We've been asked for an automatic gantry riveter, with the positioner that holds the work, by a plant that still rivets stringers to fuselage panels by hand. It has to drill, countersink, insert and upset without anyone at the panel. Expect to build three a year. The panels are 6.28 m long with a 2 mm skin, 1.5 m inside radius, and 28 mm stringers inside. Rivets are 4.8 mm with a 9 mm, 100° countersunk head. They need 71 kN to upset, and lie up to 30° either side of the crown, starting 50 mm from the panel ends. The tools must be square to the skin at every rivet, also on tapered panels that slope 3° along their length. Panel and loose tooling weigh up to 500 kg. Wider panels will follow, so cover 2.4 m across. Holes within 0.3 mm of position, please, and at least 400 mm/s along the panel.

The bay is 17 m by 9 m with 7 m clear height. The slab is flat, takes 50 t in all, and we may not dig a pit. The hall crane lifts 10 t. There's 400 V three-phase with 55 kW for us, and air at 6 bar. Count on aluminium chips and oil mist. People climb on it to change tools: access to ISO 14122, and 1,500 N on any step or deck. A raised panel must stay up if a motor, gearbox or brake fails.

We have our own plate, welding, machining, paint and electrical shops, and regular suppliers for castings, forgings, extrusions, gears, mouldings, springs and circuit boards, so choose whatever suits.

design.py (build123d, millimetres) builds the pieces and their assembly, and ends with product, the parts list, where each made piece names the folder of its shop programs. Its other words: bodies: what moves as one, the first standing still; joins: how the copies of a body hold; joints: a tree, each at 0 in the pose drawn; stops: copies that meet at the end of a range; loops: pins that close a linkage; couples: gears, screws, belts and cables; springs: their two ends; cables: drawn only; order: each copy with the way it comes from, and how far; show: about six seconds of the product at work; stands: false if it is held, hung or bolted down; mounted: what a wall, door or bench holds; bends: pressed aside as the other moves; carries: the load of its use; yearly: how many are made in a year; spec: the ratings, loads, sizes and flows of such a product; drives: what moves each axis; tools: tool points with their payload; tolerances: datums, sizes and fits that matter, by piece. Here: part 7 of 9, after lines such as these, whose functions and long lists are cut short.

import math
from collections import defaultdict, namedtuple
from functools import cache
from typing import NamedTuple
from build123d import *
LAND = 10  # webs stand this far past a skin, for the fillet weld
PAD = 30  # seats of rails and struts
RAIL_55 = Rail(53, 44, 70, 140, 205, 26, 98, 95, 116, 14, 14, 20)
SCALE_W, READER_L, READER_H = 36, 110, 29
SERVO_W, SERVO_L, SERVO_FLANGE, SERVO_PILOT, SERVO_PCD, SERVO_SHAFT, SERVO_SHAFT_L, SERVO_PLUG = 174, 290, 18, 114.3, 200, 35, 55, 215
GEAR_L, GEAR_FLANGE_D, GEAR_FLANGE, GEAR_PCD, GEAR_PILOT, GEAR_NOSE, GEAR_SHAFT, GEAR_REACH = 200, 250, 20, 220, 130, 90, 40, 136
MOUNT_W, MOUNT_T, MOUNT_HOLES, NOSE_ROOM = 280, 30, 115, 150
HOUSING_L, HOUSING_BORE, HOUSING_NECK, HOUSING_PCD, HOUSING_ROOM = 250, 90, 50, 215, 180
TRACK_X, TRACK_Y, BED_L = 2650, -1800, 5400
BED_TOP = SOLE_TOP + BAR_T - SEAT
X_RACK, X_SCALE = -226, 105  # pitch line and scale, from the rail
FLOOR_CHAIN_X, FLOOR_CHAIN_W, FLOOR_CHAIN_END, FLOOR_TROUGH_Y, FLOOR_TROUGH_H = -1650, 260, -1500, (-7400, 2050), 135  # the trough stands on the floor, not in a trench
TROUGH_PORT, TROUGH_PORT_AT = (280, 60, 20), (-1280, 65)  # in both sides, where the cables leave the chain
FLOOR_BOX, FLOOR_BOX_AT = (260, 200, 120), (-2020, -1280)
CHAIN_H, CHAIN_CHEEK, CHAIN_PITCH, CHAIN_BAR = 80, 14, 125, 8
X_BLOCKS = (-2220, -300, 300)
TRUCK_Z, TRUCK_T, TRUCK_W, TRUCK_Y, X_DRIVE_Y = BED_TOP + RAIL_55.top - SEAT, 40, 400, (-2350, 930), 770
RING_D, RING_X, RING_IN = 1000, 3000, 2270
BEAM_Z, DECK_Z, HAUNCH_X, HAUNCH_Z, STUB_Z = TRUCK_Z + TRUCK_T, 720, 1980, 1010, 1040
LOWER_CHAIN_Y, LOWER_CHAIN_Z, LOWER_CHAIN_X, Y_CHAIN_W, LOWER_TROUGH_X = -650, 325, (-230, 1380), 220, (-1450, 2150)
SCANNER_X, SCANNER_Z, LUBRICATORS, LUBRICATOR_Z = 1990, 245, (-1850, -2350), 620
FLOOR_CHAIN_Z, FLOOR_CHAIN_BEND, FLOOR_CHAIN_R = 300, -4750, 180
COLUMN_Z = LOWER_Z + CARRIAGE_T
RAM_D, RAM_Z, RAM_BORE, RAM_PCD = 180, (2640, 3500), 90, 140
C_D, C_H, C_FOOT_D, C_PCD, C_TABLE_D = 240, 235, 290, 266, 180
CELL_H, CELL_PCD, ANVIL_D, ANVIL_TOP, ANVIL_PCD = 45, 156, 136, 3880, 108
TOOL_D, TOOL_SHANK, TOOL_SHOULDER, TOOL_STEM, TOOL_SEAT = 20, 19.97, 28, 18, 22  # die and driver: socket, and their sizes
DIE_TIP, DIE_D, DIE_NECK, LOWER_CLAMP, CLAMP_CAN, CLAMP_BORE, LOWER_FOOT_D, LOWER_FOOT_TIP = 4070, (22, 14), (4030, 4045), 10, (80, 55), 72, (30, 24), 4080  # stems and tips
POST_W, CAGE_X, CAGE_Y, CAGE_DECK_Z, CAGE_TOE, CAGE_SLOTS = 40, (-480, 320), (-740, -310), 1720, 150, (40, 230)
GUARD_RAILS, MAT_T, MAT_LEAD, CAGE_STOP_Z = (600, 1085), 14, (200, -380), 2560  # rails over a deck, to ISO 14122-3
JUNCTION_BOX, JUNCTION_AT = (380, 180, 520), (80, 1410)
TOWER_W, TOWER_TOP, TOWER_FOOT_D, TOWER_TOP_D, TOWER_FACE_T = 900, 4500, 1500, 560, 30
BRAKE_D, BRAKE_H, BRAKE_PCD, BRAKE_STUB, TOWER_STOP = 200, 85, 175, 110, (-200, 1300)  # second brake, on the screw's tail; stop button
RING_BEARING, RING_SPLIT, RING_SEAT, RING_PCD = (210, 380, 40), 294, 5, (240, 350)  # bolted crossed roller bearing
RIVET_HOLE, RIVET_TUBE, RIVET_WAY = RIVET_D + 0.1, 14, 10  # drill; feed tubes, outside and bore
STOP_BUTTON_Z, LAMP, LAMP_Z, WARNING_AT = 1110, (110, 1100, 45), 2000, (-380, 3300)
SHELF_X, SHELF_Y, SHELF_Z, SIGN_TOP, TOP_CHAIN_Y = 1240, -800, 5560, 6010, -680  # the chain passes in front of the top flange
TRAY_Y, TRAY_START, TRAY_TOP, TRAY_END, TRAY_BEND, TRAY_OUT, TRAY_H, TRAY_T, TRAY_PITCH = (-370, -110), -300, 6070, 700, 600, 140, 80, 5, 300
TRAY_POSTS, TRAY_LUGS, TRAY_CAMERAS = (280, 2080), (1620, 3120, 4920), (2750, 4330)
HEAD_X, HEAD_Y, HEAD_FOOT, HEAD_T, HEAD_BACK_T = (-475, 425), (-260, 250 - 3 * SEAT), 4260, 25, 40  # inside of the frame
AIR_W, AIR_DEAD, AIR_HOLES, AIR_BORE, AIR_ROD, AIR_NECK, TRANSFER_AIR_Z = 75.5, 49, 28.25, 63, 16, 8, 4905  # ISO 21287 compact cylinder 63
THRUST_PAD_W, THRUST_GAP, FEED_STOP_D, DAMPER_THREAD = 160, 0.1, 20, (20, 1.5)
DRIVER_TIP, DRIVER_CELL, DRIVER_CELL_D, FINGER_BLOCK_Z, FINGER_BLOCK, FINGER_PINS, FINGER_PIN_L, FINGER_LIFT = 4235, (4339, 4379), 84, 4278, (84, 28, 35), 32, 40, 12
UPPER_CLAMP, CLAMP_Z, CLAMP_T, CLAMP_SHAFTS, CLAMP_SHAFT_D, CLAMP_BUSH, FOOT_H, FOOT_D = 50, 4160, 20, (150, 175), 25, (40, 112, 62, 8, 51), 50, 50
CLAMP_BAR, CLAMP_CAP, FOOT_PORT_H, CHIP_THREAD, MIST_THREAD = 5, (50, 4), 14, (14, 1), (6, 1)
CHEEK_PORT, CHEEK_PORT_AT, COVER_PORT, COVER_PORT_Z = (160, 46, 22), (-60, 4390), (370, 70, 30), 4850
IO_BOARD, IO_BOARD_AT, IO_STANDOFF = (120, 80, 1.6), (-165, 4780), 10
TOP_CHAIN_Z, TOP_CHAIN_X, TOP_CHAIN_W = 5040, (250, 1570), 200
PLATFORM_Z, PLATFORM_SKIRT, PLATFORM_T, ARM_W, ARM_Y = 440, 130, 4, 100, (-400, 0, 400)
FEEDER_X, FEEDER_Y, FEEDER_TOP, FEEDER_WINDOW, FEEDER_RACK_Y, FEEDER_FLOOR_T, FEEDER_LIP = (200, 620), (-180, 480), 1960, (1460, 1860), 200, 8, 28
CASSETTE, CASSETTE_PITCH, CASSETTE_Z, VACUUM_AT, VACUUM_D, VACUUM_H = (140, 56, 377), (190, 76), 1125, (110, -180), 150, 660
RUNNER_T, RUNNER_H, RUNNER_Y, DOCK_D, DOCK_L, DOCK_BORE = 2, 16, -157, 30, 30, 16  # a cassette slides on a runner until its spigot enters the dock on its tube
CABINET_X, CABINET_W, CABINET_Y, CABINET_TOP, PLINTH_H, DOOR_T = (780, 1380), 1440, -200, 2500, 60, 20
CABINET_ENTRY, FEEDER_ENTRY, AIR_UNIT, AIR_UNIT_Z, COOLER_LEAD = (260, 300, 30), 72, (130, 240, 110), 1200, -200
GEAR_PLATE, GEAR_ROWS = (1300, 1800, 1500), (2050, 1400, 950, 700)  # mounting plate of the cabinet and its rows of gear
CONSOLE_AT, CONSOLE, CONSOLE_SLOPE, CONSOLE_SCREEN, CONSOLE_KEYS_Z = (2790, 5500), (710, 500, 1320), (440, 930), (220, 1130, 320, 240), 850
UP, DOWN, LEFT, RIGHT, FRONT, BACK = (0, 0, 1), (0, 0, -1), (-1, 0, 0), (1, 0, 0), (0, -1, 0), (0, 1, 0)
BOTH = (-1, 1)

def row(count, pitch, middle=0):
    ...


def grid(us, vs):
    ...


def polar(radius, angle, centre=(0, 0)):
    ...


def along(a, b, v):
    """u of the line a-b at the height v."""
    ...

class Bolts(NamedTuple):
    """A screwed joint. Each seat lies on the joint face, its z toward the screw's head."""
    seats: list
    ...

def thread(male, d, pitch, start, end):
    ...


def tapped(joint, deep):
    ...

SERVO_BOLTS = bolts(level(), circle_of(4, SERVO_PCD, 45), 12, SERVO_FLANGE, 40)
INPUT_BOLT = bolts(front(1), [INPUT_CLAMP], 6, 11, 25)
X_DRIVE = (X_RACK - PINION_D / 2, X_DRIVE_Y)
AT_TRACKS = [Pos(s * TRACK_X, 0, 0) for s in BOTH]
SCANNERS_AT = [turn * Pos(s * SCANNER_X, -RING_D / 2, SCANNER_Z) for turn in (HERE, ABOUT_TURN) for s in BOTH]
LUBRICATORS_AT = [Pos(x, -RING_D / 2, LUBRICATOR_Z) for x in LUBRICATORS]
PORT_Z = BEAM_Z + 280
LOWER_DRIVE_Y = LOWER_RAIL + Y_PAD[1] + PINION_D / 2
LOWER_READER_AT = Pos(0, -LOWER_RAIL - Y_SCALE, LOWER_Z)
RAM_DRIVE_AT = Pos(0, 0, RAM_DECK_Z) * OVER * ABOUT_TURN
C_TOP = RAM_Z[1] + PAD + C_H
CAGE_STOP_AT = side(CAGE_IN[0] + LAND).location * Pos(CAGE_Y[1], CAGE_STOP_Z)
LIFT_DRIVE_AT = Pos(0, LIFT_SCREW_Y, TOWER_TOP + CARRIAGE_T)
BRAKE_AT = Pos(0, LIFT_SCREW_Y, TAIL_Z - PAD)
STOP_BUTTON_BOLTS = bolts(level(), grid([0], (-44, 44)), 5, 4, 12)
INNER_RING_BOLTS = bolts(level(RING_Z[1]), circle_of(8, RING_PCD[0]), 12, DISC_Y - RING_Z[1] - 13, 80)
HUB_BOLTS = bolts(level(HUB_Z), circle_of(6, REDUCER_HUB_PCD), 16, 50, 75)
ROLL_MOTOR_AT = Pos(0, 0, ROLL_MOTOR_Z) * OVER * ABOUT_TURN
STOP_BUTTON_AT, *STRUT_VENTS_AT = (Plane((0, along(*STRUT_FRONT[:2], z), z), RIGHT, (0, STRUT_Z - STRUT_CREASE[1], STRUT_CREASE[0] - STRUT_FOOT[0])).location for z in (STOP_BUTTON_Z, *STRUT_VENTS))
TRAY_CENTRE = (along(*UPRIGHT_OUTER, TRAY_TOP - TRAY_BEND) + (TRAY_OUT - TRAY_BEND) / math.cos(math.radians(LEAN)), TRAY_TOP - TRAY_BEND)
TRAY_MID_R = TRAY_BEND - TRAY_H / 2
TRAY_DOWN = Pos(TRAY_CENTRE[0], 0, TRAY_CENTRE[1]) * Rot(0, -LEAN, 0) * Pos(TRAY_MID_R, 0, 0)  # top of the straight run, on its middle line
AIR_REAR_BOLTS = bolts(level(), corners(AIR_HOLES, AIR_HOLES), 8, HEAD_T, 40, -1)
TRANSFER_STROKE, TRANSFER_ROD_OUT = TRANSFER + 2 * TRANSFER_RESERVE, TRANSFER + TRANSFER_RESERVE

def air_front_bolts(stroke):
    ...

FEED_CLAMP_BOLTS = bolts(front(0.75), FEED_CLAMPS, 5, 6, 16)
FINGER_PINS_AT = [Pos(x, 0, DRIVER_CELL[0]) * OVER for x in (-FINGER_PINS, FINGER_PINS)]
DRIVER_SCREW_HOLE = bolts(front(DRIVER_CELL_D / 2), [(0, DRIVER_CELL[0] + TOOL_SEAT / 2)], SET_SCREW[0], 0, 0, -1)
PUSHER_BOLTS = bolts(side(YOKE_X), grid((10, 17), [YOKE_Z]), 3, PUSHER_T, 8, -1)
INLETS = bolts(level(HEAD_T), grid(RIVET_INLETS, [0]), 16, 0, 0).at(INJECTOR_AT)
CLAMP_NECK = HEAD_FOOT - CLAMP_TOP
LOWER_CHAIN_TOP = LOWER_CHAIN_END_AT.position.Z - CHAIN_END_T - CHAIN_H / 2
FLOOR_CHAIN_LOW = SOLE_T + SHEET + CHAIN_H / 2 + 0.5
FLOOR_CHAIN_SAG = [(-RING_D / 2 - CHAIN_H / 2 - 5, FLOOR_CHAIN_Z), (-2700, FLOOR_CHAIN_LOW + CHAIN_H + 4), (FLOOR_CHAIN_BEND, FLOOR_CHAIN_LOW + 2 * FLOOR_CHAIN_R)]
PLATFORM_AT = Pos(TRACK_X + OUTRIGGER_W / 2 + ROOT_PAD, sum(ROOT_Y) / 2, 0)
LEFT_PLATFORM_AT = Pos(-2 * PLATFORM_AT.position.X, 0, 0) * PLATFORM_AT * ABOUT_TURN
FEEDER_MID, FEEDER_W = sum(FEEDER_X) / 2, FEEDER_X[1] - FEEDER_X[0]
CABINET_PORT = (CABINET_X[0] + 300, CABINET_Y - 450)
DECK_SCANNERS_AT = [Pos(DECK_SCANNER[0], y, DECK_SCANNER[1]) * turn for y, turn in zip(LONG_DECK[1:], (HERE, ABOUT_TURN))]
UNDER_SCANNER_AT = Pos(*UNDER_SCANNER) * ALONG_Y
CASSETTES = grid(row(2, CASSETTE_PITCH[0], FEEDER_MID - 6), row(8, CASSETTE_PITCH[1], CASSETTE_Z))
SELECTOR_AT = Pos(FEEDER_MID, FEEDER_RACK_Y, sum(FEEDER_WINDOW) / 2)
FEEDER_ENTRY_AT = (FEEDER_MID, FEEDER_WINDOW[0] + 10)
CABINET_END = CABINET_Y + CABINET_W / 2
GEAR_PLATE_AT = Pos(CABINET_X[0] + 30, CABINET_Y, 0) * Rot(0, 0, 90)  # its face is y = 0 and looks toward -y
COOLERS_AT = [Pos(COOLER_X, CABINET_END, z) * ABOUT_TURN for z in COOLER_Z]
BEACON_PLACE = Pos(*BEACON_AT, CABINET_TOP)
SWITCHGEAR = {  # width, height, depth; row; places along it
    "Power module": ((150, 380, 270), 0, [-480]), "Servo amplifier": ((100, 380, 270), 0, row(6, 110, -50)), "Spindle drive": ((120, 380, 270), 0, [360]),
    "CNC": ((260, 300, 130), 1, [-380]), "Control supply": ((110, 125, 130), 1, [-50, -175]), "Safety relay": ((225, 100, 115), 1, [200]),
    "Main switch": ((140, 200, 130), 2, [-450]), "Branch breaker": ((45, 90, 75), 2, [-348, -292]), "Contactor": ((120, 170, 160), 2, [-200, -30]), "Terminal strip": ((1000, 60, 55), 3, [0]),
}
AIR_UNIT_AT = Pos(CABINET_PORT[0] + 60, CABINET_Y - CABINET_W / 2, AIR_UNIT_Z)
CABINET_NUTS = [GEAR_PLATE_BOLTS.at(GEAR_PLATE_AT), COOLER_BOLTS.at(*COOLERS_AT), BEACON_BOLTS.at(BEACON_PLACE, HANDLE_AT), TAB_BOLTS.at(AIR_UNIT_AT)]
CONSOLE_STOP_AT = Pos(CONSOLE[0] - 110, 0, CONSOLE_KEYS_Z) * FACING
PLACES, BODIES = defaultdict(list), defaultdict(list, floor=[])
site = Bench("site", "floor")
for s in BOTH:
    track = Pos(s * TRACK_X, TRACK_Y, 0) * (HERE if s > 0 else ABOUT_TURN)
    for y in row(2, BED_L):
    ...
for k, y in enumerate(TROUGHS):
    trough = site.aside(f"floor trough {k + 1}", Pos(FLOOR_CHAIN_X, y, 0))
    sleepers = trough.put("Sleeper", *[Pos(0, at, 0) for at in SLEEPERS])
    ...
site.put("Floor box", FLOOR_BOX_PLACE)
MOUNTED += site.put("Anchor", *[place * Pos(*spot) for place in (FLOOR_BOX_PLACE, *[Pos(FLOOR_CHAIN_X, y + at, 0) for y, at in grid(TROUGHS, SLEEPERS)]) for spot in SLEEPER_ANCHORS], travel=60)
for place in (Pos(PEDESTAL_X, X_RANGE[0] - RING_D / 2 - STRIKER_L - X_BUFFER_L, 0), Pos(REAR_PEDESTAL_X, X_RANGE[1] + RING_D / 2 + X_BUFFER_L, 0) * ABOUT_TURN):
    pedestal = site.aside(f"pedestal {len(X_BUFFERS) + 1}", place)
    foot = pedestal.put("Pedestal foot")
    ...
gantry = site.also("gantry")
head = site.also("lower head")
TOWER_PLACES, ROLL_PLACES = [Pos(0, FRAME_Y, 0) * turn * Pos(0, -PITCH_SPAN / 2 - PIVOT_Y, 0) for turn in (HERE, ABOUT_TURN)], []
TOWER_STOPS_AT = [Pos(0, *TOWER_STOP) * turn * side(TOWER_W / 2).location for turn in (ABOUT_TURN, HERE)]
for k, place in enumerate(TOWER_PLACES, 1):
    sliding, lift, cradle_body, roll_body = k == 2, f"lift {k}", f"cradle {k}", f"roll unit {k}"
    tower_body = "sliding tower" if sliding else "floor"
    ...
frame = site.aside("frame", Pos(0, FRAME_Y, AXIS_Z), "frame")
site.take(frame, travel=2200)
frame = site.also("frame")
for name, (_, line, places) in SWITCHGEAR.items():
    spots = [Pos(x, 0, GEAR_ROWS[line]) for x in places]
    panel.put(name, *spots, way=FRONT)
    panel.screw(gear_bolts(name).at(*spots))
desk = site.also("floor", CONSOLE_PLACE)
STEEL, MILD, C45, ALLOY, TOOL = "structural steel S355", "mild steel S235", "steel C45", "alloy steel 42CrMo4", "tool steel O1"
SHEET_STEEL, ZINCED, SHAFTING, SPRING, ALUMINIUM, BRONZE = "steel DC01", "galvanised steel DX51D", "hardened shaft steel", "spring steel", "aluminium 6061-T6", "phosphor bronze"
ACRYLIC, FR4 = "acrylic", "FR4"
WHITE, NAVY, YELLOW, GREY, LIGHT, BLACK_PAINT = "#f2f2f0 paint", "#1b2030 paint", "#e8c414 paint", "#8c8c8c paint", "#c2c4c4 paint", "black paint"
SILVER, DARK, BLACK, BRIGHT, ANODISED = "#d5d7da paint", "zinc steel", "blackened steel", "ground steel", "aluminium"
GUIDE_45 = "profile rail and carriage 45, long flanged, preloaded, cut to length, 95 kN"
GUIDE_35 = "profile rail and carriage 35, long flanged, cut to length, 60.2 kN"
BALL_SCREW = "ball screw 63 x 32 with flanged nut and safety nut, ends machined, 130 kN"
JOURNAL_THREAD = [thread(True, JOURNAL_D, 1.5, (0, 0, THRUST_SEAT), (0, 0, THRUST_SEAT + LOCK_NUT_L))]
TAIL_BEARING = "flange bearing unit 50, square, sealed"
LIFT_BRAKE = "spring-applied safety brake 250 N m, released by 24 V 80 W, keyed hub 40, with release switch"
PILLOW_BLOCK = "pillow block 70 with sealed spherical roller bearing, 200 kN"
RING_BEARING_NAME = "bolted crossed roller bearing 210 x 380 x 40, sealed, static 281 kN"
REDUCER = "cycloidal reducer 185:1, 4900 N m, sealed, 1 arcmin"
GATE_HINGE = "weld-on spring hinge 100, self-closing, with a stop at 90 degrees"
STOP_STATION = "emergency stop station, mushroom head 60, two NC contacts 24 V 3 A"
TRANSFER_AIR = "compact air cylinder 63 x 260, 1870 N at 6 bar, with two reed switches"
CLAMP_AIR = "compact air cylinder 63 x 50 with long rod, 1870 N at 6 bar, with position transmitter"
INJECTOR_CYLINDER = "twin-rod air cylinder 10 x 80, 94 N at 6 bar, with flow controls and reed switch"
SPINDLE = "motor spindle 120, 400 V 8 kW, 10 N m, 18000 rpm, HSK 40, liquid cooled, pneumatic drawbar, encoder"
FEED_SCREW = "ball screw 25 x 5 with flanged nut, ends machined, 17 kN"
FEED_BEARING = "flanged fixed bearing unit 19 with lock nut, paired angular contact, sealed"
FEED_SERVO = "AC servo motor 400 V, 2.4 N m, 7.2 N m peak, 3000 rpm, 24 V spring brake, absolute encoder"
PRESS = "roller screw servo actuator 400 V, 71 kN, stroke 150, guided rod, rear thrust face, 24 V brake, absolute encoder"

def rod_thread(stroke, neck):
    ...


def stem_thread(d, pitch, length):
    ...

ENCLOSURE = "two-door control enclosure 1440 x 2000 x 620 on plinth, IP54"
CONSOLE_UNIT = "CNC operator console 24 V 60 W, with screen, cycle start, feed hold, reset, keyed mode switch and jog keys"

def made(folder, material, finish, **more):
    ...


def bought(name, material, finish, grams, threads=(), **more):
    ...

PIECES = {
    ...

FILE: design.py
    "Gate stile": made("gate_stile", MILD, YELLOW),
    "Gate bar": made("gate_bar", MILD, YELLOW),
    "Gate stop": made("gate_stop", MILD, YELLOW),
    "Hinge post leaf": bought(GATE_HINGE, "steel", YELLOW, 290),
    "Hinge gate leaf": bought(GATE_HINGE, "steel", YELLOW, 180),
    "Cage side rail": made("cage_side_rail", MILD, YELLOW),
    "Junction box": bought("terminal enclosure 380 x 520 x 180, IP65, with fieldbus coupler and air valve", "steel", "#9aa6a8 paint", 14000),
    "Tower bed": made("tower_bed", STEEL, NAVY),
    "Tower grout": bought("epoxy machine grout under a tower bed", "epoxy", "#8a8a86 plastic", 86000),
    "Plinth block": made("plinth_block", STEEL, NAVY),
    "Slide pad": made("slide_pad", STEEL, NAVY),
    "Slide rail": bought(GUIDE_45, "bearing steel", "ground steel", 23000),
    "Lift pad": made("lift_pad", STEEL, NAVY),
    "Lift rail": bought(GUIDE_45, "bearing steel", "ground steel", 32500),
    "Tower base": made("tower_base", STEEL, NAVY),
    "Tower face": made("tower_face", STEEL, NAVY),
    "Tower side": made("tower_side", STEEL, NAVY),
    "Tower back": made("tower_back", STEEL, NAVY),
    "Tower rib": made("tower_rib", STEEL, NAVY),
    "Tail deck": made("tail_deck", STEEL, NAVY),
    "Tower top": made("tower_top", STEEL, NAVY),
    "Lift screw": bought(BALL_SCREW, "bearing steel", "bright steel", 60000, JOURNAL_THREAD),
    "Lift brake case": bought(LIFT_BRAKE, "steel", "black paint", 14000),
    "Lift brake rotor": bought(LIFT_BRAKE, "steel", "bright steel", 2500),
    "Tail housing": bought(TAIL_BEARING, "cast iron", "grey paint", 2000),
    "Tail inner ring": bought(TAIL_BEARING, "bearing steel", "ground steel", 450),
    "Cradle back": made("cradle_back", STEEL, NAVY),
    "Cradle cheek": made("cradle_cheek", STEEL, NAVY),
    "Cradle floor": made("cradle_floor", STEEL, NAVY),
    "Pillow seat": made("pillow_seat", STEEL, NAVY),
    "Nut fork": made("nut_fork", STEEL, NAVY),
    "Fork gusset": made("fork_gusset", STEEL, NAVY),
    "Pillow housing": bought(PILLOW_BLOCK, "cast iron", "#6f7780 paint", 6500),
    "Pillow inner ring": bought(PILLOW_BLOCK, "bearing steel", "ground steel", 1500),
    "Roll plate": made("roll_plate", STEEL, NAVY),
    "Roll side": made("roll_side", STEEL, NAVY),
    "Roll lid": made("roll_lid", STEEL, NAVY),
    "Trunnion": made("trunnion", C45, BLACK),
    "Roll outer ring": bought(RING_BEARING_NAME, "bearing steel", "ground steel", 11895),
    "Roll inner ring": bought(RING_BEARING_NAME, "bearing steel", "ground steel", 9405, tapped(INNER_RING_BOLTS, RING_BEARING[2])),
    "Reducer case": bought(REDUCER, "cast iron", "#5a7896 paint", 42000, tapped(SERVO_BOLTS.at(ROLL_MOTOR_AT), 28)),
    "Reducer output": bought(REDUCER, "steel", "bright steel", 34000, tapped(HUB_BOLTS, 30)),
    "Reducer input": bought(REDUCER, "steel", "bright steel", 1800, tapped(INPUT_BOLT, 17)),
    "Roll shim": made("roll_shim", SHEET_STEEL, BLACK),
    "Roll shaft": made("roll_shaft", C45, BLACK),
    "Roll flange": made("roll_flange", STEEL, WHITE),
    "Wing deck": made("wing_deck", MILD, YELLOW),
    "Wing post": made("wing_post", MILD, YELLOW),
    "Wing rail": made("wing_rail", MILD, YELLOW),
    "Wing end rail": made("wing_end_rail", MILD, YELLOW),
    "Wing bracket": made("wing_bracket", STEEL, NAVY),
    "Long web": made("long_web", STEEL, WHITE),
    "Long shell": made("long_shell", STEEL, WHITE),
    "Mirrored long shell": made("mirrored_long_shell", STEEL, WHITE),
    "Long bottom": made("long_bottom", STEEL, WHITE),
    "Long rib": made("long_rib", STEEL, WHITE),
    "Long flange": made("long_flange", STEEL, WHITE),
    "Board seat": made("board_seat", MILD, WHITE),
    "End lid": made("end_lid", STEEL, WHITE),
    "End web": made("end_web", STEEL, WHITE),
    "End shell": made("end_shell", STEEL, WHITE),
    "End cover": made("end_cover", SHEET_STEEL, WHITE),
    "End flange": made("end_flange", STEEL, WHITE),
    "End disc": made("end_disc", STEEL, WHITE),
    "Contour board": made("contour_board", ALUMINIUM, "#7d8082, paint"),
    "Middle board": made("contour_board", ALUMINIUM, "#3f9a78 paint"),
    "Panel": bought("fuselage skin panel with tacked stringers, the customer's workpiece", "aluminium", "#b5a91c paint", 72000, prop=True),
    "Foot flange": made("foot_flange", STEEL, WHITE),
    "Head flange": made("head_flange", STEEL, WHITE),
    "Upright web": made("upright_web", STEEL, WHITE),
    "Upright rear web": made("upright_rear_web", STEEL, WHITE),
    "Upright inner skin": made("upright_inner_skin", STEEL, WHITE),
    "Upright outer skin": made("upright_outer_skin", STEEL, WHITE),
    "Upright rib": made("upright_rib", STEEL, WHITE),
    "Grab handle": made("grab_handle", MILD, BLACK_PAINT),
    "Work lamp": bought("LED machine lamp 24 V 40 W, IP67", "aluminium", "#fffdf0 plastic", 3400),
    "Warning lamp": bought("LED flashing beacon 70, red, 24 V 3 W", "PC", "#c01818 plastic", 240),
    "Strut side": made("strut_side", STEEL, WHITE),
    "Strut front": made("strut_front", STEEL, WHITE),
    "Strut rear": made("strut_rear", STEEL, WHITE),
    "Strut foot": made("strut_foot", STEEL, WHITE),
    "Strut head": made("strut_head", STEEL, WHITE),
    "Strut pad": made("strut_pad", STEEL, WHITE),
    "Stop box": bought(STOP_STATION, "PC", "#d8d8d4 plastic", 150),
    "Stop button": bought(STOP_STATION, "PA6", "#d01820 plastic", 45),
    "Top front web": made("top_front_web", STEEL, WHITE),
    "Top rear web": made("top_rear_web", STEEL, WHITE),
    "Top bottom": made("top_bottom", STEEL, WHITE),
    "Top lid": made("top_lid", STEEL, WHITE),
    "Top rib": made("top_rib", STEEL, WHITE),
    "Top flange": made("top_flange", STEEL, WHITE),
    "Flange gusset": made("flange_gusset", STEEL, WHITE),
    "Lifting lug": made("lifting_lug", STEEL, WHITE),
    "Chain shelf": made("chain_shelf", MILD, WHITE),
    "Tray post": made("tray_post", STEEL, WHITE),
    "Tray lug": made("tray_lug", STEEL, WHITE),
    "Tray top rail": made("tray_top_rail", MILD, LIGHT),
    "Tray bend rail": made("tray_bend_rail", MILD, LIGHT),
    "Tray down rail": made("tray_down_rail", MILD, LIGHT),
    "Tray rung": made("tray_rung", MILD, LIGHT),
    "Overview camera": bought("overview camera on swivel arm, 24 V 4 W", "aluminium", "light grey paint", 900),
    "Upper carriage": made("upper_carriage", STEEL, WHITE),
    "Upper chain driver": made("upper_chain_driver", STEEL, WHITE),
    "Thrust pad": made("thrust_pad", C45, BLACK),
    "Head back": made("head_back", STEEL, WHITE),
    "Head left cheek": made("head_left_cheek", STEEL, WHITE),
    "Head right cheek": made("head_right_cheek", STEEL, WHITE),
    "End stop": bought("shock absorber M20 x 1.5, 41 J, with positive stop and lock nut", "steel", "blackened steel", 170, [thread(True, *DAMPER_THREAD, (0, 0, 0), (0, 0, -HEAD_T))]),
    "Cheek grommet": bought("rubber edge guard, ring 160 x 46 for a 25 wall", "rubber", "black rubber", 50),
    "Cover grommet": bought("rubber edge guard, ring 370 x 70 for a 3 wall", "rubber", "black rubber", 40),
    "Head cover": made("head_cover", SHEET_STEEL, WHITE),
    "Head window": made("head_window", ACRYLIC, "clear"),
    "Valve terminal": bought("valve terminal with IO-Link, five 5/2 solenoid valves 24 V 1 W, with a 5 bar regulator for the upper clamp", "aluminium", "aluminium", 1900),
    "Mist lubricator": bought("air-driven minimum quantity lubricator, 0.25 litre", "aluminium", "aluminium", 1100),
    "Fieldbus box": bought("fieldbus box 24 V, with a hybrid inlet, a 24 V outlet and eight ports for switches, analogue sensors, IO-Link and an encoder, IP67", "PA6", "black plastic", 350),
    "Hopper": bought("vibratory rivet hopper 180, 24 V 12 W", "stainless steel", "stainless steel", 7500),
    "IO board": made("io_board", FR4, "green, plastic"),
    "Standoff": bought("brass board pillar with M3 stud, 10 high", "brass", "brass", 2, [thread(True, 3, 0.5, (0, 0, 0), (0, 0, -6)), thread(False, 3, 0.5, (0, 0, IO_STANDOFF), (0, 0, 3))]),
    "Transfer cylinder": bought(TRANSFER_AIR, "aluminium", "aluminium", 2300, tapped(AIR_REAR_BOLTS, 16)),
    "Transfer piston": bought(TRANSFER_AIR, "stainless steel", "stainless steel", 620, rod_thread(TRANSFER_STROKE, AIR_NECK)),
    "Transfer rail": bought(GUIDE_35, "bearing steel", "ground steel", 5000),
    "Feed rail": bought(GUIDE_35, "bearing steel", "ground steel", 2700),
    "Transfer plate": made("transfer_plate", STEEL, BLACK),
    "Transfer lug": made("transfer_lug", STEEL, BLACK),
    "Feed stop": bought("shoulder screw ISO 7379 20 x 80, M16", "steel", "blackened steel", 300, [thread(True, 16, 2, (0, 0, 0), (0, 0, -22))]),
    "Drill slide": made("drill_slide", STEEL, BLACK),
    "Spindle housing": made("spindle_housing", ALUMINIUM, ANODISED),
    "Spindle case": bought(SPINDLE, "steel", "stainless steel", 21000),
    "Spindle rotor": bought(SPINDLE, "steel", "ground steel", 9000),
    "Drill tool": bought("shrink chuck HSK-E40 with carbide drill-countersink 4.9 x 100 degrees", "steel", "ground steel", 480),
    "Feed bracket": made("feed_bracket", ALUMINIUM, ANODISED),
    "Feed screw": bought(FEED_SCREW, "bearing steel", "bright steel", 1050),
    "Feed nut": bought(FEED_SCREW, "bearing steel", "grey steel", 400),
    "Feed bearing housing": bought(FEED_BEARING, "steel", "blackened steel", 900),
    "Feed inner ring": bought(FEED_BEARING, "bearing steel", "ground steel", 220),
    "Feed coupling": bought("bellows coupling 15 N m, clamp hubs 19 / 19", "aluminium", "aluminium", 200, tapped(FEED_CLAMP_BOLTS, 13)),
    "Feed servo case": bought(FEED_SERVO, "steel", "black paint", 3000),
    "Feed servo rotor": bought(FEED_SERVO, "steel", "bright steel", 850),
    "Ram saddle": made("ram_saddle", ALUMINIUM, ANODISED),
    "Upper ram case": bought(PRESS, "steel", "black paint", 72000),
    "Upper ram rod": bought(PRESS, "steel", "chrome", 10000, [thread(False, 20, 2.5, (0, 0, DRIVER_CELL[1]), (0, 0, DRIVER_CELL[1] + 30))]),
    "Driver load cell": bought("load cell 100 kN with tool socket, 24 V", "stainless steel", "stainless steel", 1600, [thread(True, 20, 2.5, (0, 0, DRIVER_CELL[1]), (0, 0, DRIVER_CELL[1] + 25)), *tapped(Bolts(FINGER_PINS_AT, 6, 0, 0), 14), *tapped(DRIVER_SCREW_HOLE, (DRIVER_CELL_D - TOOL_D) / 2)]),
    "Driver": made("driver", TOOL, BRIGHT),
    "Finger block": made("finger_block", BRONZE, "bronze"),
    "Finger pin": bought("shoulder screw ISO 7379 8 x 40, M6", "steel", "blackened steel", 25, [thread(True, 6, 1, (0, 0, 0), (0, 0, -11))]),
    "Finger spring": made("finger_spring", SPRING, "bright, steel"),
    "Finger": made("finger", SPRING, BLACK, flexible=True),
    "Head floor": made("head_floor", STEEL, WHITE),
    "Clamp bush": bought("linear ball bush 25 x 40 x 112, tandem, flanged, 1.6 kN", "bearing steel", "ground steel", 600),
    "Clamp shaft": made("clamp_shaft", SHAFTING, BRIGHT),
    "Clamp spring": made("clamp_spring", SPRING, "bright, steel"),
    "Spring cap": made("spring_cap", MILD, BLACK),
    "Clamp cylinder": bought(CLAMP_AIR, "aluminium", "aluminium", 930, tapped(air_front_bolts(UPPER_CLAMP), 16)),
    "Clamp rod": bought(CLAMP_AIR, "stainless steel", "stainless steel", 420, rod_thread(UPPER_CLAMP, CLAMP_NECK)),
    "Clamp plate": made("clamp_plate", ALUMINIUM, ANODISED),
    "Pressure foot": made("pressure_foot", ALLOY, BLACK),
    "Laser sensor": bought("laser distance sensor 80 +-50, 24 V 1 W, analogue output", "aluminium", "black plastic", 70),
    "Head camera": bought("smart vision camera with lens, ring light and IO-Link, 24 V 6 W", "aluminium", "black anodised aluminium", 320),
    "Injector spacer": made("injector_spacer", SHEET_STEEL, BLACK),
    "Injector track": made("injector_track", C45, BLACK),
    "Injector cylinder": bought(INJECTOR_CYLINDER, "aluminium", "aluminium", 220),
    "Injector yoke": bought(INJECTOR_CYLINDER, "stainless steel", "stainless steel", 110, tapped(PUSHER_BOLTS, 8)),
    "Pusher": made("pusher", SHEET_STEEL, BLACK),
    "Rivet inlet": bought("screw-in connector M16 for a 14 x 10 tube, full bore", "brass", "nickel", 50, stem_thread(INLETS.d, 2, HEAD_T)),
    "Chip nozzle": bought("hose nozzle M14 x 1 for a 22 suction hose", "brass", "nickel", 40, stem_thread(*CHIP_THREAD, 6)),
    "Mist nozzle": bought("air and oil mist nozzle M6", "brass", "nickel", 14, stem_thread(*MIST_THREAD, 6)),
    "Lower chain": bought("cable chain 220 x 80, radius 195, with its fixed end bracket", "PA6", "black plastic", 16000),
    "Top chain": bought("cable chain 200 x 80, radius 260, with its fixed end bracket", "PA6", "black plastic", 14000),
    "Floor chain": bought("gliding cable chain 260 x 80, radius 180, with its moving end bracket", "PA6", "black plastic", 34000),
    "Lower chain end": bought("moving end bracket for a cable chain 220 x 80", "steel", "zinc steel", 1800),
    "Top chain end": bought("moving end bracket for a cable chain 200 x 80", "steel", "zinc steel", 1700),
    "Lower trough": made("lower_trough", SHEET_STEEL, WHITE),
    "Trough bracket": made("trough_bracket", MILD, WHITE),
    "Area scanner": bought("safety laser scanner 24 V 7 W, two safety outputs", "aluminium", "#e8c414 plastic", 1300),
    "Lubricator": bought("central grease pump 24 V 25 W, 2 litres", "aluminium", "#e0a818 plastic", 3800),
    "Platform root": made("platform_root", STEEL, WHITE),
    "Short arm": made("short_arm", MILD, WHITE),
    "Long arm": made("long_arm", MILD, WHITE),
    "Short deck": made("short_deck", MILD, WHITE),
    "Long deck": made("long_deck", MILD, WHITE),
    "Step": made("step", MILD, WHITE),
    "Step hanger": made("step_hanger", MILD, WHITE),
    "Scanner hanger": made("scanner_hanger", MILD, WHITE),
    "Feeder floor": made("feeder_floor", MILD, WHITE),
    "Feeder case": made("feeder_case", SHEET_STEEL, WHITE),
    "Feeder side": made("feeder_side", SHEET_STEEL, WHITE),
    "Feeder rack": made("feeder_rack", SHEET_STEEL, WHITE),
    "Runner": made("runner", SHEET_STEEL, WHITE),
    "Runner frame": made("runner_frame", SHEET_STEEL, WHITE),
    "Feeder hatch": made("feeder_hatch", SHEET_STEEL, WHITE),
    "Dock": bought("snap-in cassette dock for a 14 x 10 tube, 30 hole", "rubber", "black rubber", 14),
    "Feeder roof": made("feeder_roof", SHEET_STEEL, WHITE),
    "Feeder grommet": bought("rubber grommet for a 72 hole, 3 panel", "rubber", "black rubber", 12),
    "Feeder front": made("feeder_front", MILD, WHITE),
    "Feeder window": made("feeder_window", ACRYLIC, "#14141a, plastic"),
    "Cassette": bought("rivet cassette with coiled tube and escapement", "PC", "#dfe2ea plastic", 2200),
    "Rivet selector": bought("16-way rivet selector with laser curtain, 24 V 15 W", "aluminium", "aluminium", 6000),
    "Chip vacuum": bought("chip vacuum 400 V 1.1 kW with cyclone", "steel", "#e4e4e4 paint", 11000),
    "Cabinet": bought(ENCLOSURE, "steel", "#a4a5a4 paint", 165000, [t for joint in CABINET_NUTS for t in tapped(joint, 14)]),
    "Cabinet door": bought(ENCLOSURE, "steel", "#a4a5a4 paint", 26000),
    "Cabinet grommet": bought("rubber edge guard, ring 260 x 300 for a 7 wall", "rubber", "black rubber", 70),
    "Gear plate": made("gear_plate", ZINCED, DARK),
    "Power module": bought("regenerative power module 400 V, 600 V DC link, 55 kW, with line filter", "aluminium", "#e0c020 plastic", 14000),
    "Servo amplifier": bought("two-axis servo amplifier 600 V DC, 2 x 25 A, 75 A peak, safe torque off, brake outputs", "aluminium", "#e0c020 plastic", 7000),
    "Spindle drive": bought("spindle drive 600 V DC, 30 A, 1000 Hz, safe torque off", "aluminium", "#e0c020 plastic", 8000),
    "CNC": bought("CNC with fieldbus master and scale inputs, 24 V 60 W", "aluminium", "dark grey plastic", 4500),
    "Control supply": bought("power supply 400 V to 24 V, 40 A", "aluminium", "aluminium", 1900),
    "Safety relay": bought("safety controller 24 V, sixteen two-channel inputs, monitored reset, eight safe outputs 4 A", "PC", "#e8c414 plastic", 900),
    "Main switch": bought("main switch and circuit breaker 400 V 125 A, three poles", "PA6", "dark grey plastic", 2400),
    "Branch breaker": bought("circuit breaker 400 V 16 A, three poles, 50 kA", "PA6", "grey plastic", 350),
    "Contactor": bought("contactor 400 V 115 A, coil 24 V, with mirror contact", "PA6", "grey plastic", 2900),
    "Terminal strip": bought("rail with terminal blocks, fuses and earth bar", "PA6", "grey plastic", 3500),
    "Switch handle": bought("side handle for the main switch, with shaft, lockable", "PA6", "#c01818 plastic", 350),
    "Air unit": bought("air service unit: filter, regulator 6 bar, soft-start and dump valve 24 V 3 W, three outlets", "aluminium", "aluminium", 2900),
    "Cooler": bought("cabinet cooler 400 V 2 kW", "steel", "#d8d9d6 paint", 42000),
    "Chiller": bought("wall-mounted water chiller 400 V 1 kW, with pump and tank", "steel", "#d8d9d6 paint", 46000),
    "Beacon": bought("LED beacon 70 on stem, blue, 24 V 3 W", "PC", "#141c50 plastic", 380),
    "Console": bought(CONSOLE_UNIT, "steel", "#d8d9d6 paint", 85000, tapped(STOP_BUTTON_BOLTS.at(CONSOLE_STOP_AT), 12)),
    "Console screen": bought(CONSOLE_UNIT, "glass", "#14141a plastic", 1500),
    **{name: {"bought": name.replace("Screw", "ISO4762"), "finish": "blackened steel"} for name in PLACES if name.startswith("Screw M")},
}

# ---- Cables and hoses
# Their plugs, earth studs, ties and the combs that relieve them at each end of a chain are left off
# Supply rails
#   400 V, three phases and earth, 125 A: from the hall through the floor chain to the main switch; it feeds the two contactors in series, and two 16 A breakers: one for the two 24 V supplies, one for the fuses of cooler, chiller and chip vacuum on the terminal strip
#   Earth: from the bar on the terminal strip to the cabinet, its doors and the gantry, each on a stud of its own; heads and towers through the earth cores of their motor cables
#   600 V DC link, 90 A: from the power module behind the contactors, looped in two 25 mm2 cores through six two-axis amplifiers to the spindle drive; a third lead takes 24 V and fieldbus along
#   24 V, 40 A, from the first supply: CNC, console, safety controller, contactor coils, the lift screws' brakes, lamps, three grease pumps, feeder and both heads, each through a fuse on the terminal strip; the IO board fuses it at 2 A for the upper head's sensors and valves
#   24 V, 40 A, from the second supply: the drives' electronics and, through the amplifiers, the twelve motors' brakes; its 0 V is linked to the first one's
#   Air, 6 bar: through the floor chain to the air unit, and on to the feeder, the lower clamp's valve and the valve terminal (transfer, upper clamp at 5 bar, drawbar, injector, drill mist)
#   Water: from the chiller's underside, outside the cabinet, to the spindle and back. Rivets: in 14 x 10 tubes from the cassettes through the selector, or from the hopper, to the injector. Chips: from the pressure foot to the vacuum
# Motors; each has one hybrid cable with power (4 x 6 mm2, 60 A peak; 4 x 1.5 mm2 on the two small ones), 24 V brake and encoder
#   amplifier 1: X left, X right; 2: Y lower, Y upper; 3: lift 1, lift 2; 4: roll 1, roll 2; 5: lower ram, upper ram; 6: C, drill feed; spindle drive: spindle
# Inputs
#   CNC: both X read heads, the overview cameras and the console; its fieldbus goes to the terminal strip, and from there in one cable with 24 V to each of
#     the feeder; the lower head's box (Y read head, anvil load cell, clamp valve, grease pump); the upper head's fieldbus box (Y read head, both clamp transmitters, both transfer switches, hopper)
#     That box gives the IO board 24 V and ground at J1, and takes its signals from J10 (four lasers) and J11 (load cell, injector's switch; camera and valves by IO-Link)
#   Safety controller, two channels each: six stop buttons (struts, towers, cage, console), seven area scanners, the cage's mat, the console's reset and mode key, and the contactors' mirror contacts
#     It drops the contactors, takes the torque off, lets the motors' brakes and both lift screws' brakes close, and dumps the air; only the reset button arms it again
CABLES = []
ORANGE, GREEN, BLUE, SIGNAL, EARTH, TUBE = "#e0561c rubber", "#8fd0a8 rubber", "#2a62b8 plastic", "black rubber", "#9cc020 plastic", "#e8e8e0 plastic"


def cable(d, finish, *legs):
    """A leg is a body and its points; corners are rounded to five diameters, or to a point's fourth number, as far as there is room."""
    bodies, points, radii = zip(*[(body, Vector(*p[:3]), p[3] if len(p) > 3 else 5 * d) for body, *points in legs for p in map(tuple, points)])
    runs = [b - a for a, b in zip(points, points[1:])]
    needs = [0, *[max(radius * math.tan(math.radians(come.get_angle(go)) / 2), d) for radius, come, go in zip(radii[1:], runs, runs[1:])], 0]
    room = [min(1, 0.97 * run.length / (a + b + 1)) for run, a, b in zip(runs, needs, needs[1:])]
    through = [(bodies[0], points[0], runs[0])]
    for k in range(1, len(runs)):
        back = needs[k] * min(room[k - 1:k + 1])
        through += [(bodies[k], points[k] + run.normalized() * back * way, run) for run, way in zip(runs[k - 1:], BOTH)]
    through.append((bodies[-1], points[-1], runs[-1]))
    CABLES.append({"d": d, "finish": finish, "through": [[body, [round(v, 1) for v in point], [round(v, 4) for v in way.normalized()]] for body, point, way in through]})


def spots(place, *points):
    return [tuple((place * Pos(*point)).position) for point in points]


def terminal(name, k=0, across=0, top=False, behind=25):
    """A lead's first stretch, out of the bottom or top of a unit in the cabinet."""
    (_, height, depth), line, places = SWITCHGEAR[name]
    way = 1 if top else -1
    return spots(LEFT_PLATFORM_AT * GEAR_PLATE_AT, *[(places[k] + across, behind - depth, GEAR_ROWS[line] + way * (height / 2 + out)) for out in (0, 100)])


def amplifier(number, axis):
    return terminal("Servo amplifier", number - 1, 44 * axis - 22)


def air_port(k):
    return spots(LEFT_PLATFORM_AT * AIR_UNIT_AT, *[(30 * k - 45, -80, -AIR_UNIT[1] / 2 - out) for out in (0, 140)])


LANES = iter(grid(row(7, -28), row(7, -32)))


def through_beam(start, x):
    """Down through the cabinet's floor or past its end, in at the lower beam's left end and along it to x, on a lane of its own."""
    (u, v), (px, py, _), (_, y, z) = next(LANES), (LEFT_PLATFORM_AT * Pos(*CABINET_PORT)).position, start[-1]
    down = py + u if abs(PLATFORM_AT.position.Y - CABINET_Y - y) < CABINET_W / 2 else y
    drop = [(px + v, y, 900)] * (z > 1000) + [(px + v, down, 540), (px + v, down, 205 + u)] * (z > PLATFORM_Z) + [(px + v, u - 270, 205 + u)]
    return [*start, *drop, *[(reach, u - 270, PORT_Z + v) for reach in ((-3250, x) if x > -RING_X else (-3150,))]]


TOWER_LANES = ((50, 72, 90, 102), (-42, -20, -4, 8))  # across the floor chain: lift, roll, screw brake, stop button
DRAPED, DRAPE_Y = TOWER_LANES[1][:2] + TOWER_LANES[0][:2], -680  # the towers' motor cables hang in two pairs in front of the left haunch
DRAPES = ([(-3080, 1000), (-2900, 990), (-2370, 450), (-2150, 430)], [(-3100, 860), (-2620, 840), (-2410, 745), (-2150, 480)])


def floor_chain(start, offset):
    x, bend = FLOOR_CHAIN_X + offset, FLOOR_CHAIN_BEND - FLOOR_CHAIN_R
    sag = Spline(*FLOOR_CHAIN_SAG, tangents=[LEFT] * 3)
    turn = [(x, bend, z, FLOOR_CHAIN_R) for z in (FLOOR_CHAIN_SAG[-1][1], FLOOR_CHAIN_LOW)]
    if offset in DRAPED:
        pair, layer = divmod(DRAPED.index(offset), 2)
        drape = [(u, DRAPE_Y - 26 * pair, z + 26 * layer) for u, z in DRAPES[pair]]
        lead = [*through_beam(start, -RING_X), *drape, (x, FLOOR_CHAIN_SAG[0][0], drape[-1][2])]
    else:
        lead = [*through_beam(start, x - 300), (x, -330, FLOOR_CHAIN_Z)]
    return ("gantry", *lead, *[(x, *tuple(sag @ (k / 16))[:2]) for k in range(16)], *turn, (x, FLOOR_CHAIN_END, FLOOR_CHAIN_LOW))


def lower_chain(start, k):
    x, y, low = LOWER_CHAIN_X[0] - 370 + 28 * k, LOWER_CHAIN_Y - 24 + 22 * k, LOWER_CHAIN_Z + CHAIN_H / 2
    radius = (LOWER_CHAIN_TOP - low) / 2
    turn = [(LOWER_CHAIN_X[1] + radius, y, z, radius) for z in (low, LOWER_CHAIN_TOP)]
    return ("gantry", *through_beam(start, x - 250), (x, -330, PORT_Z), (x, y, PORT_Z), (-380, y, low), *turn), ("lower head", (-340, y, LOWER_CHAIN_TOP), (-340, y, 1010))


def up_the_tray(y, z):
    return spots(TRAY_DOWN, (0, y, TRAY_END - TRAY_CENTRE[1]), (0, y, z - TRAY_CENTRE[1]))


TOP_LANES = {  # across the chain, and where each leaves it
    "upper ram": (-74, -175), "fieldbus": (-56, 86), "rivets": (-42, 130), "spindle": (-23, -40), "water in": (-6, -64), "water out": (5, -76), "feed": (18, -96), "chips": (38, -134), "air": (57, -212), "Y": (75, -256),
}

def top_chain(points, name):
    across, x = TOP_LANES[name]
    y, lane = sum(TRAY_Y) / 2 - 10 + across, TOP_CHAIN_Y + across
    top, high, low = TRAY_TOP - TRAY_H / 2, SHELF_Z + CHAIN_H / 2, TOP_CHAIN_Z + CHAIN_H / 2
    foot, knee = up_the_tray(y, TRAY_CENTRE[1])
    turn = [(TOP_CHAIN_X[1] + (high - low) / 2, lane, z, (high - low) / 2) for z in (high, low)]
    over = [foot, (along((foot[0], foot[2]), (knee[0], knee[2]), top), y, top, TRAY_MID_R), (TRAY_START - 200, y, top), (TRAY_START - 200, lane, top - 100), (TRAY_START - 200, lane, high)]
    return ("gantry", *points, *over, *turn), ("upper head", (x, lane, low), (x, lane, COVER_PORT_Z))


def to_upper_head(start, name):
    return top_chain(through_beam(start, RING_X + 125), name)


def servo_plug(place):
    return spots(place, (0, SERVO_W / 2 + 170, SERVO_PLUG), (0, SERVO_W / 2 + 30, SERVO_PLUG))


def strip(k):
    return terminal("Terminal strip", 0, -460 + 40 * k)


SAFETY_TERMINALS = iter(row(21, 10))


def safety():
    """The safety controller's next free terminal."""
    return terminal("Safety relay", 0, next(SAFETY_TERMINALS))


def on_gear_plate(*points):
    return spots(LEFT_PLATFORM_AT * GEAR_PLATE_AT, *points)


# In the cabinet
cable(24, SIGNAL, ("gantry", *terminal("Main switch", top=True), *terminal("Contactor", 0, -25, True)[::-1]))
cable(24, SIGNAL, ("gantry", *terminal("Contactor"), *terminal("Contactor", 1)[::-1]))
cable(24, SIGNAL, ("gantry", *terminal("Contactor", 1, 0, True), *on_gear_plate((-200, -230, 1200)), *terminal("Power module")[::-1]))
DC_LINK = [("Power module", 0), *[("Servo amplifier", k) for k in range(6)], ("Spindle drive", 0)]
for one, other in zip(DC_LINK, DC_LINK[1:]):
    for finish, behind in ((ORANGE, 25), (ORANGE, 50), (GREEN, 100)):  # plus, minus, 24 V with fieldbus
        cable(10, finish, ("gantry", *terminal(*one, 18, True, behind), *terminal(*other, -18, True, behind)[::-1]))
for k in (0, 1):
    cable(14, SIGNAL, ("gantry", *terminal("Main switch", 0, 90 * k - 45, True), *terminal("Branch breaker", k, 0, True)[::-1]))
cable(10, SIGNAL, ("gantry", *terminal("Branch breaker", 1), *on_gear_plate((-292, -200, 805), (-292, -200, 1230)), *terminal("Control supply", 0, -30)[::-1]))
cable(10, SIGNAL, ("gantry", *terminal("Branch breaker"), *terminal("Terminal strip", 0, -460, True)[::-1]))
cable(8, GREEN, ("gantry", *terminal("CNC", 0, -110), *on_gear_plate((-570, -105, 1150), (-570, -105, 830)), *terminal("Terminal strip", 0, -490, True)[::-1]))
cable(8, BLUE, ("gantry", *terminal("Control supply", 0, -30, True), *terminal("CNC", top=True)[::-1]))
cable(8, BLUE, ("gantry", *terminal("Control supply", 0, 30, True), *terminal("Safety relay", top=True)[::-1]))
cable(10, BLUE, ("gantry", *terminal("Control supply", 0, 30), *on_gear_plate((200, -60, 1100)), *terminal("Terminal strip", 0, 200, True)[::-1]))
cable(8, GREEN, ("gantry", *terminal("CNC", 0, 80, True), *terminal("Servo amplifier")[::-1]))
cable(8, BLUE, ("gantry", *terminal("Control supply", 1, top=True), *on_gear_plate((-175, -200, 1580), (-430, -245, 1680)), *terminal("Power module", 0, 50)[::-1]))
for d, finish, behind in ((10, SIGNAL, 55), (8, BLUE, 85)):  # 400 V and 0 V, looped on to the second supply
    cable(d, finish, ("gantry", *terminal("Control supply", 0, -30, behind=behind), *terminal("Control supply", 1, -30, behind=behind)[::-1]))
cable(6, BLUE, ("gantry", *terminal("Safety relay", 0, 40, True), *terminal("Servo amplifier", 5)[::-1]))
for k in (0, 1):
    for across in (35, 50):  # coil and mirror contact
        cable(6, BLUE, ("gantry", *safety(), *terminal("Contactor", k, across, True)[::-1]))
for k, place in enumerate(COOLERS_AT):
    cable(10, SIGNAL, ("gantry", *terminal("Terminal strip", 0, 440 + 40 * k, True), *spots(LEFT_PLATFORM_AT * place, (0, 120, COOLER_LEAD), (0, 0, COOLER_LEAD))))
cable(6, SIGNAL, ("gantry", *terminal("Terminal strip", 0, 400, True), *spots(LEFT_PLATFORM_AT * BEACON_PLACE, (0, 60, -1500), (0, 0, -100), (0, 0, -2))))
cable(6, BLUE, ("gantry", *safety(), *spots(LEFT_PLATFORM_AT * AIR_UNIT_AT, (0, 300, 0), (0, 0, 0))))
cable(8, EARTH, ("gantry", *terminal("Terminal strip", 0, 360, True), *spots(LEFT_PLATFORM_AT, (CABINET_X[0] + 100, CABINET_END - 100, 850), (CABINET_X[0] + 100, CABINET_END - 2, 850))))
for s in BOTH:
    wall = CABINET_Y + s * (CABINET_W / 2 - 2)
    cable(5, EARTH, ("gantry", *spots(LEFT_PLATFORM_AT, (CABINET_X[1] - 70, wall, 1700), (CABINET_X[1] - 70, wall - s * 90, 1700), (CABINET_X[1] - 70, wall - s * 130, 1600), (CABINET_X[1] + DOOR_T - 2, wall - s * 130, 1600))))

# Through the floor chain: mains, air, both towers and the console
for d, finish, start, offset in ((32, ORANGE, terminal("Main switch"), -96), (22, GREEN, air_port(0), -66)):
    y = FLOOR_BOX_AT[1] + 2 * (offset + 80)
    cable(d, finish, floor_chain(start, offset), ("floor", (FLOOR_CHAIN_X + offset, y, FLOOR_CHAIN_LOW, 3.2 * d), (FLOOR_BOX_AT[0] + FLOOR_BOX[1] / 2, y, FLOOR_CHAIN_LOW)))


def beside_trough(start, offset, way):
    """Out through the trough's right port and down to the floor, for a run toward +y or -y; with the x of that run."""
    y, lie = TROUGH_PORT_AT[0] + 35 - 1.3 * offset, FLOOR_CHAIN_X + 400 + way * offset
    return lie, floor_chain(start, offset), ("floor", (FLOOR_CHAIN_X + offset, y, FLOOR_CHAIN_LOW), (FLOOR_CHAIN_X + 200, y, FLOOR_CHAIN_LOW), (lie, y, 10))


def to_tower(start, offset, k, n):
    """In through the lowest window of tower k, as its cable n."""
    place, hand, y = TOWER_PLACES[k], -BOTH[k], -740 - 60 * n
    lie, *legs = beside_trough(start, offset, BOTH[k])
    return *legs, ("floor", *spots(place, (hand * lie, y + 440, 10), (hand * lie, y + 40, 300))), (TOWER_BODIES[k], *spots(place, (hand * -560, y, 560), (hand * -120, y + 40, 600)))


TOWER_BODIES = ("floor", "sliding tower")
for k, (place, body, lanes) in enumerate(zip(TOWER_PLACES, TOWER_BODIES, TOWER_LANES)):
    x, out = BOTH[k] * 120, TOWER_W / 2 + 50
    top = spots(place, (x, -620, 2600), (x, -370, 3800), (BOTH[k] * 540, -370, 3900), (BOTH[k] * 540, -200, 4900), (BOTH[k] * 150, 200, 5215))
    cable(20, SIGNAL, *to_tower(amplifier(3, k), lanes[0], k, 0), (body, *top, *servo_plug(place * LIFT_DRIVE_AT * Pos(0, 0, HOUSING_L + GEAR_L))))
    loop = spots(place, (x, -560, 2600), (-out, -440, 2700), (-out, -440, 1700), (-out, 60, 1700))
    cable(20, SIGNAL, *to_tower(amplifier(4, k), lanes[1], k, 1), (body, *loop), (f"cradle {k + 1}", *spots(place, (-out, 60, 3400), (-out, 260, 3780), (-200, 225, 3780))),
          (f"roll unit {k + 1}", *servo_plug(ROLL_PLACES[k] * ROLL_MOTOR_AT)))
    cable(8, SIGNAL, *to_tower(safety(), lanes[2], k, 2), (body, *spots(place, (0, -480, 800)), *spots(place * BRAKE_AT, (0, -340, -60), (0, -BRAKE_D / 2, -60))))
    *legs, (_, window, _) = to_tower(safety(), lanes[3], k, -2)
    cable(8, SIGNAL, *legs, (body, window, *spots(place * TOWER_STOPS_AT[k], (0, -600, 30), (0, -34, 30))))
for finish, start, offset in ((SIGNAL, safety(), 20), (GREEN, terminal("CNC", 0, 80), 32)):
    lie, *legs = beside_trough(start, offset, 1)
    x, y = CONSOLE_AT[0] + CONSOLE[0] / 2 - offset, CONSOLE_AT[1] + CONSOLE[1]
    cable(8, finish, *legs, ("floor", (lie, y + 300 - offset, 10), (x, y + 300 - offset, 10), (x, y + 100, 60), (x, y, 60)))

# On the ring
for axis, s in enumerate(BOTH):
    end = s * (RING_X + 220)
    plug = servo_plug(Pos(s * (TRACK_X + X_DRIVE[0]), X_DRIVE_Y, BEAM_Z + MOUNT_T + GEAR_L))
    cable(20, ORANGE, ("gantry", *through_beam(amplifier(1, axis), end), (s * 3150, plug[0][1], plug[0][2]), *plug))
    cable(6, GREEN, ("gantry", *through_beam(terminal("CNC", 0, 20 * axis), end), (s * 3100, 900, 200), (s * (TRACK_X + X_SCALE), 1000, 116), (s * (TRACK_X + X_SCALE), X_DRIVE_Y + READER_L / 2, 116)))
    down = spots(AT_TRACKS[axis] * STOP_BUTTON_AT, (0, -34, 30), (0, -430, 30), (s * 125, -470, 20))
    cable(8, SIGNAL, ("gantry", *through_beam(safety(), end), (s * 3080, -640, 650), (s * 2760, -1000, 640), (s * 2760, -1500, 640), *down[::-1]))
    shaft = [(s * 2580, -100, 900), (s * 2580, 0, LAMP_Z - LAMP[1] / 2 + 40)]
    cable(8, SIGNAL, ("gantry", *through_beam(strip(1 + axis), s * 2580), *shaft, (s * RING_IN, 0, shaft[1][2])))
    cable(6, SIGNAL, ("gantry", (s * RING_IN, 5, shaft[1][2]), (s * 2540, 20, shaft[1][2]), (s * 2540, s * -200, WARNING_AT[1]), (s * 2380, s * WARNING_AT[0], WARNING_AT[1]), (s * RING_IN, s * WARNING_AT[0], WARNING_AT[1])))
for k, place in enumerate(SCANNERS_AT):
    cable(8, SIGNAL, ("gantry", *through_beam(safety(), place.position.X - 160), *spots(place, (0, 110, 0), (0, 0, 0))))
for place, dy in zip(DECK_SCANNERS_AT, (-125, 125)):
    x, y = CABINET_PORT[0] - 60, CABINET_PORT[1] + dy
    cable(8, SIGNAL, ("gantry", *safety(), *spots(LEFT_PLATFORM_AT, (x, y, 900), (x, y, 320)), *spots(LEFT_PLATFORM_AT * place, (0, 140, -58), (0, 60, 0), (0, 0, 0))))
cable(8, SIGNAL, ("gantry", *through_beam(safety(), RING_X + 90), (3090, -800, 280), *spots(PLATFORM_AT * UNDER_SCANNER_AT, (0, 250, 0), (0, 0, 0))))
for k, (place, s) in enumerate(zip(LUBRICATORS_AT, (1, -1))):
    cable(8, SIGNAL, ("gantry", *through_beam(strip(3 + 2 * k), place.position.X - 160), *spots(place, (0, 110, 0), (0, 0, 0))))
    x, under, port = place.position.X, BEAM_Z - 8, BED_TOP + RAIL_55.h + 12  # a pump greases one truck; its line is drawn to the middle one of three blocks
    across = [(x, -560, under), (x, -470, under), (TRACK_X - 300, -470, under), (TRACK_X - 250, -470, port)] if s > 0 else [(x, -560, port)]
    cable(6, SIGNAL, ("gantry", (x, -560, LUBRICATOR_Z - 50), *across, (s * TRACK_X, across[-1][1], port), (s * TRACK_X, X_BLOCKS[1] - RAIL_55.block_l / 2, port)))
cable(10, EARTH, ("gantry", *through_beam(strip(0), -RING_X), (-3150, -100, PORT_Z), (LAND - RING_X, -100, PORT_Z)))
FEEDER_PORT = spots(PLATFORM_AT, *[(FEEDER_MID, y, FEEDER_ENTRY_AT[1]) for y in (FEEDER_Y[1] + 200, FEEDER_RACK_Y - 60)], (FEEDER_MID, FEEDER_RACK_Y - 60, SELECTOR_AT.position.Z - 130))
for finish, start, dx in ((GREEN, strip(4), -18), (BLUE, air_port(1), 18)):
    cable(10, finish, ("gantry", *through_beam(start, RING_X + 210 + dx), *[(x + dx, y, z) for x, y, z in FEEDER_PORT]))
for k, (x, z) in enumerate(CASSETTES):
    back, level_z, inlet = FEEDER_RACK_Y + DOCK_L, SELECTOR_AT.position.Z + 84 - 24 * (k % 8), FEEDER_MID + (20 if k > 7 else -20)
    rise = back + 220 - (RIVET_TUBE + 4) * (k % 8)
    cable(RIVET_TUBE, TUBE, ("gantry", *spots(PLATFORM_AT, (x, back, z), (x, rise, z), (inlet, rise, level_z), (inlet, FEEDER_RACK_Y, level_z))))
cable(10, SIGNAL, ("gantry", *through_beam(strip(6), RING_X + 150), (3100, -700, 560), *spots(PLATFORM_AT, (VACUUM_AT[0], 520, 520), (VACUUM_AT[0], VACUUM_AT[1] + VACUUM_D / 2, 520))))
for k, z in enumerate(TRAY_CAMERAS):
    cable(6, GREEN, ("gantry", *through_beam(terminal("CNC", 0, 40 + 20 * k), RING_X + 125), *up_the_tray(TRAY_Y[1] - 22 - 7 * k, z - 120), *spots(TRAY_DOWN, (170, TRAY_Y[1] - 40, z - 120 - TRAY_CENTRE[1]), (170, TRAY_Y[1] - 40, z - 35 - TRAY_CENTRE[1]))))

# Lower head
cable(20, ORANGE, *lower_chain(amplifier(5, 0), 0), ("lower head", (-90, -420, 1010), (-90, -170, 1010), (-130, -215, 1350), *spots(RAM_DRIVE_AT * Pos(0, 0, HOUSING_L + GEAR_L), (0, 225, SERVO_PLUG), (0, SERVO_W / 2 + 30, SERVO_PLUG))))
cable(20, ORANGE, *lower_chain(amplifier(2, 0), 1), ("lower head", (-40, -440, 1010), (-40, 100, 1010), (125, 240, 1180), (125, 800, 1180), *servo_plug(Pos(0, LOWER_DRIVE_Y, COLUMN_Z + MOUNT_T + GEAR_L))))
C_PLUG = RAM_Z[1] + PAD + 90


def up_the_column(x, y):
    return "lower head", (x, -400, 1010), (x, -150, 1010), (220, y, 1300), (220, y, 1890), (400, y, 1905), (340, y, 2950), (420, y - 60, 3350)


cable(14, SIGNAL, *lower_chain(amplifier(6, 0), 2), up_the_column(20, -16), ("lower ram", (260, -260, C_PLUG), (0, -260, C_PLUG), (0, -C_D / 2 - 25, C_PLUG)))
BOX_FOOT = JUNCTION_AT[1] - JUNCTION_BOX[2] / 2
for d, finish, start, k, x in ((12, GREEN, strip(7), 3, -20), (8, SIGNAL, safety(), 5, 40), (10, BLUE, air_port(2), 4, 20)):
    cable(d, finish, *lower_chain(start, k), ("lower head", (x, -380, 980), (x, -380, BOX_FOOT)))
for d, finish, x, y, end in ((6, SIGNAL, 80, 2, (ANVIL_D / 2, 0, C_TOP + 32)), (6, BLUE, 120, 16, (CLAMP_CAN[0] / 2, 0, ANVIL_TOP + 30))):
    cable(d, finish, ("lower head", (x, -400, BOX_FOOT)), up_the_column(x, y), ("lower ram", (170, y, C_TOP - 90)),
          ("lower tool", *[(*polar(170 + y, a), C_TOP - 90 + a / 3) for a in range(60, 330, 60)], (end[0] + 80, 0, end[2]), end))
cable(6, GREEN, ("lower head", (160, -400, BOX_FOOT), (160, -450, 960), (-290, -545, 960), (-290, -545, 795), (-150, -470, 795), tuple((LOWER_READER_AT * Pos(-READER_L / 2, 0, -15)).position)))
BOX_SIDE = JUNCTION_AT[0] - JUNCTION_BOX[0] / 2
cable(6, SIGNAL, ("lower head", (*MAT_LEAD, BOX_FOOT + JUNCTION_BOX[2]), (*MAT_LEAD, CAGE_DECK_Z)))
cable(8, SIGNAL, ("lower head", (BOX_SIDE, -330, 1600), (-420, -330, 1600), (-420, -240, 1680), (-420, -240, 2350), *spots(CAGE_STOP_AT, (0, -110, 30), (0, -34, 30))))
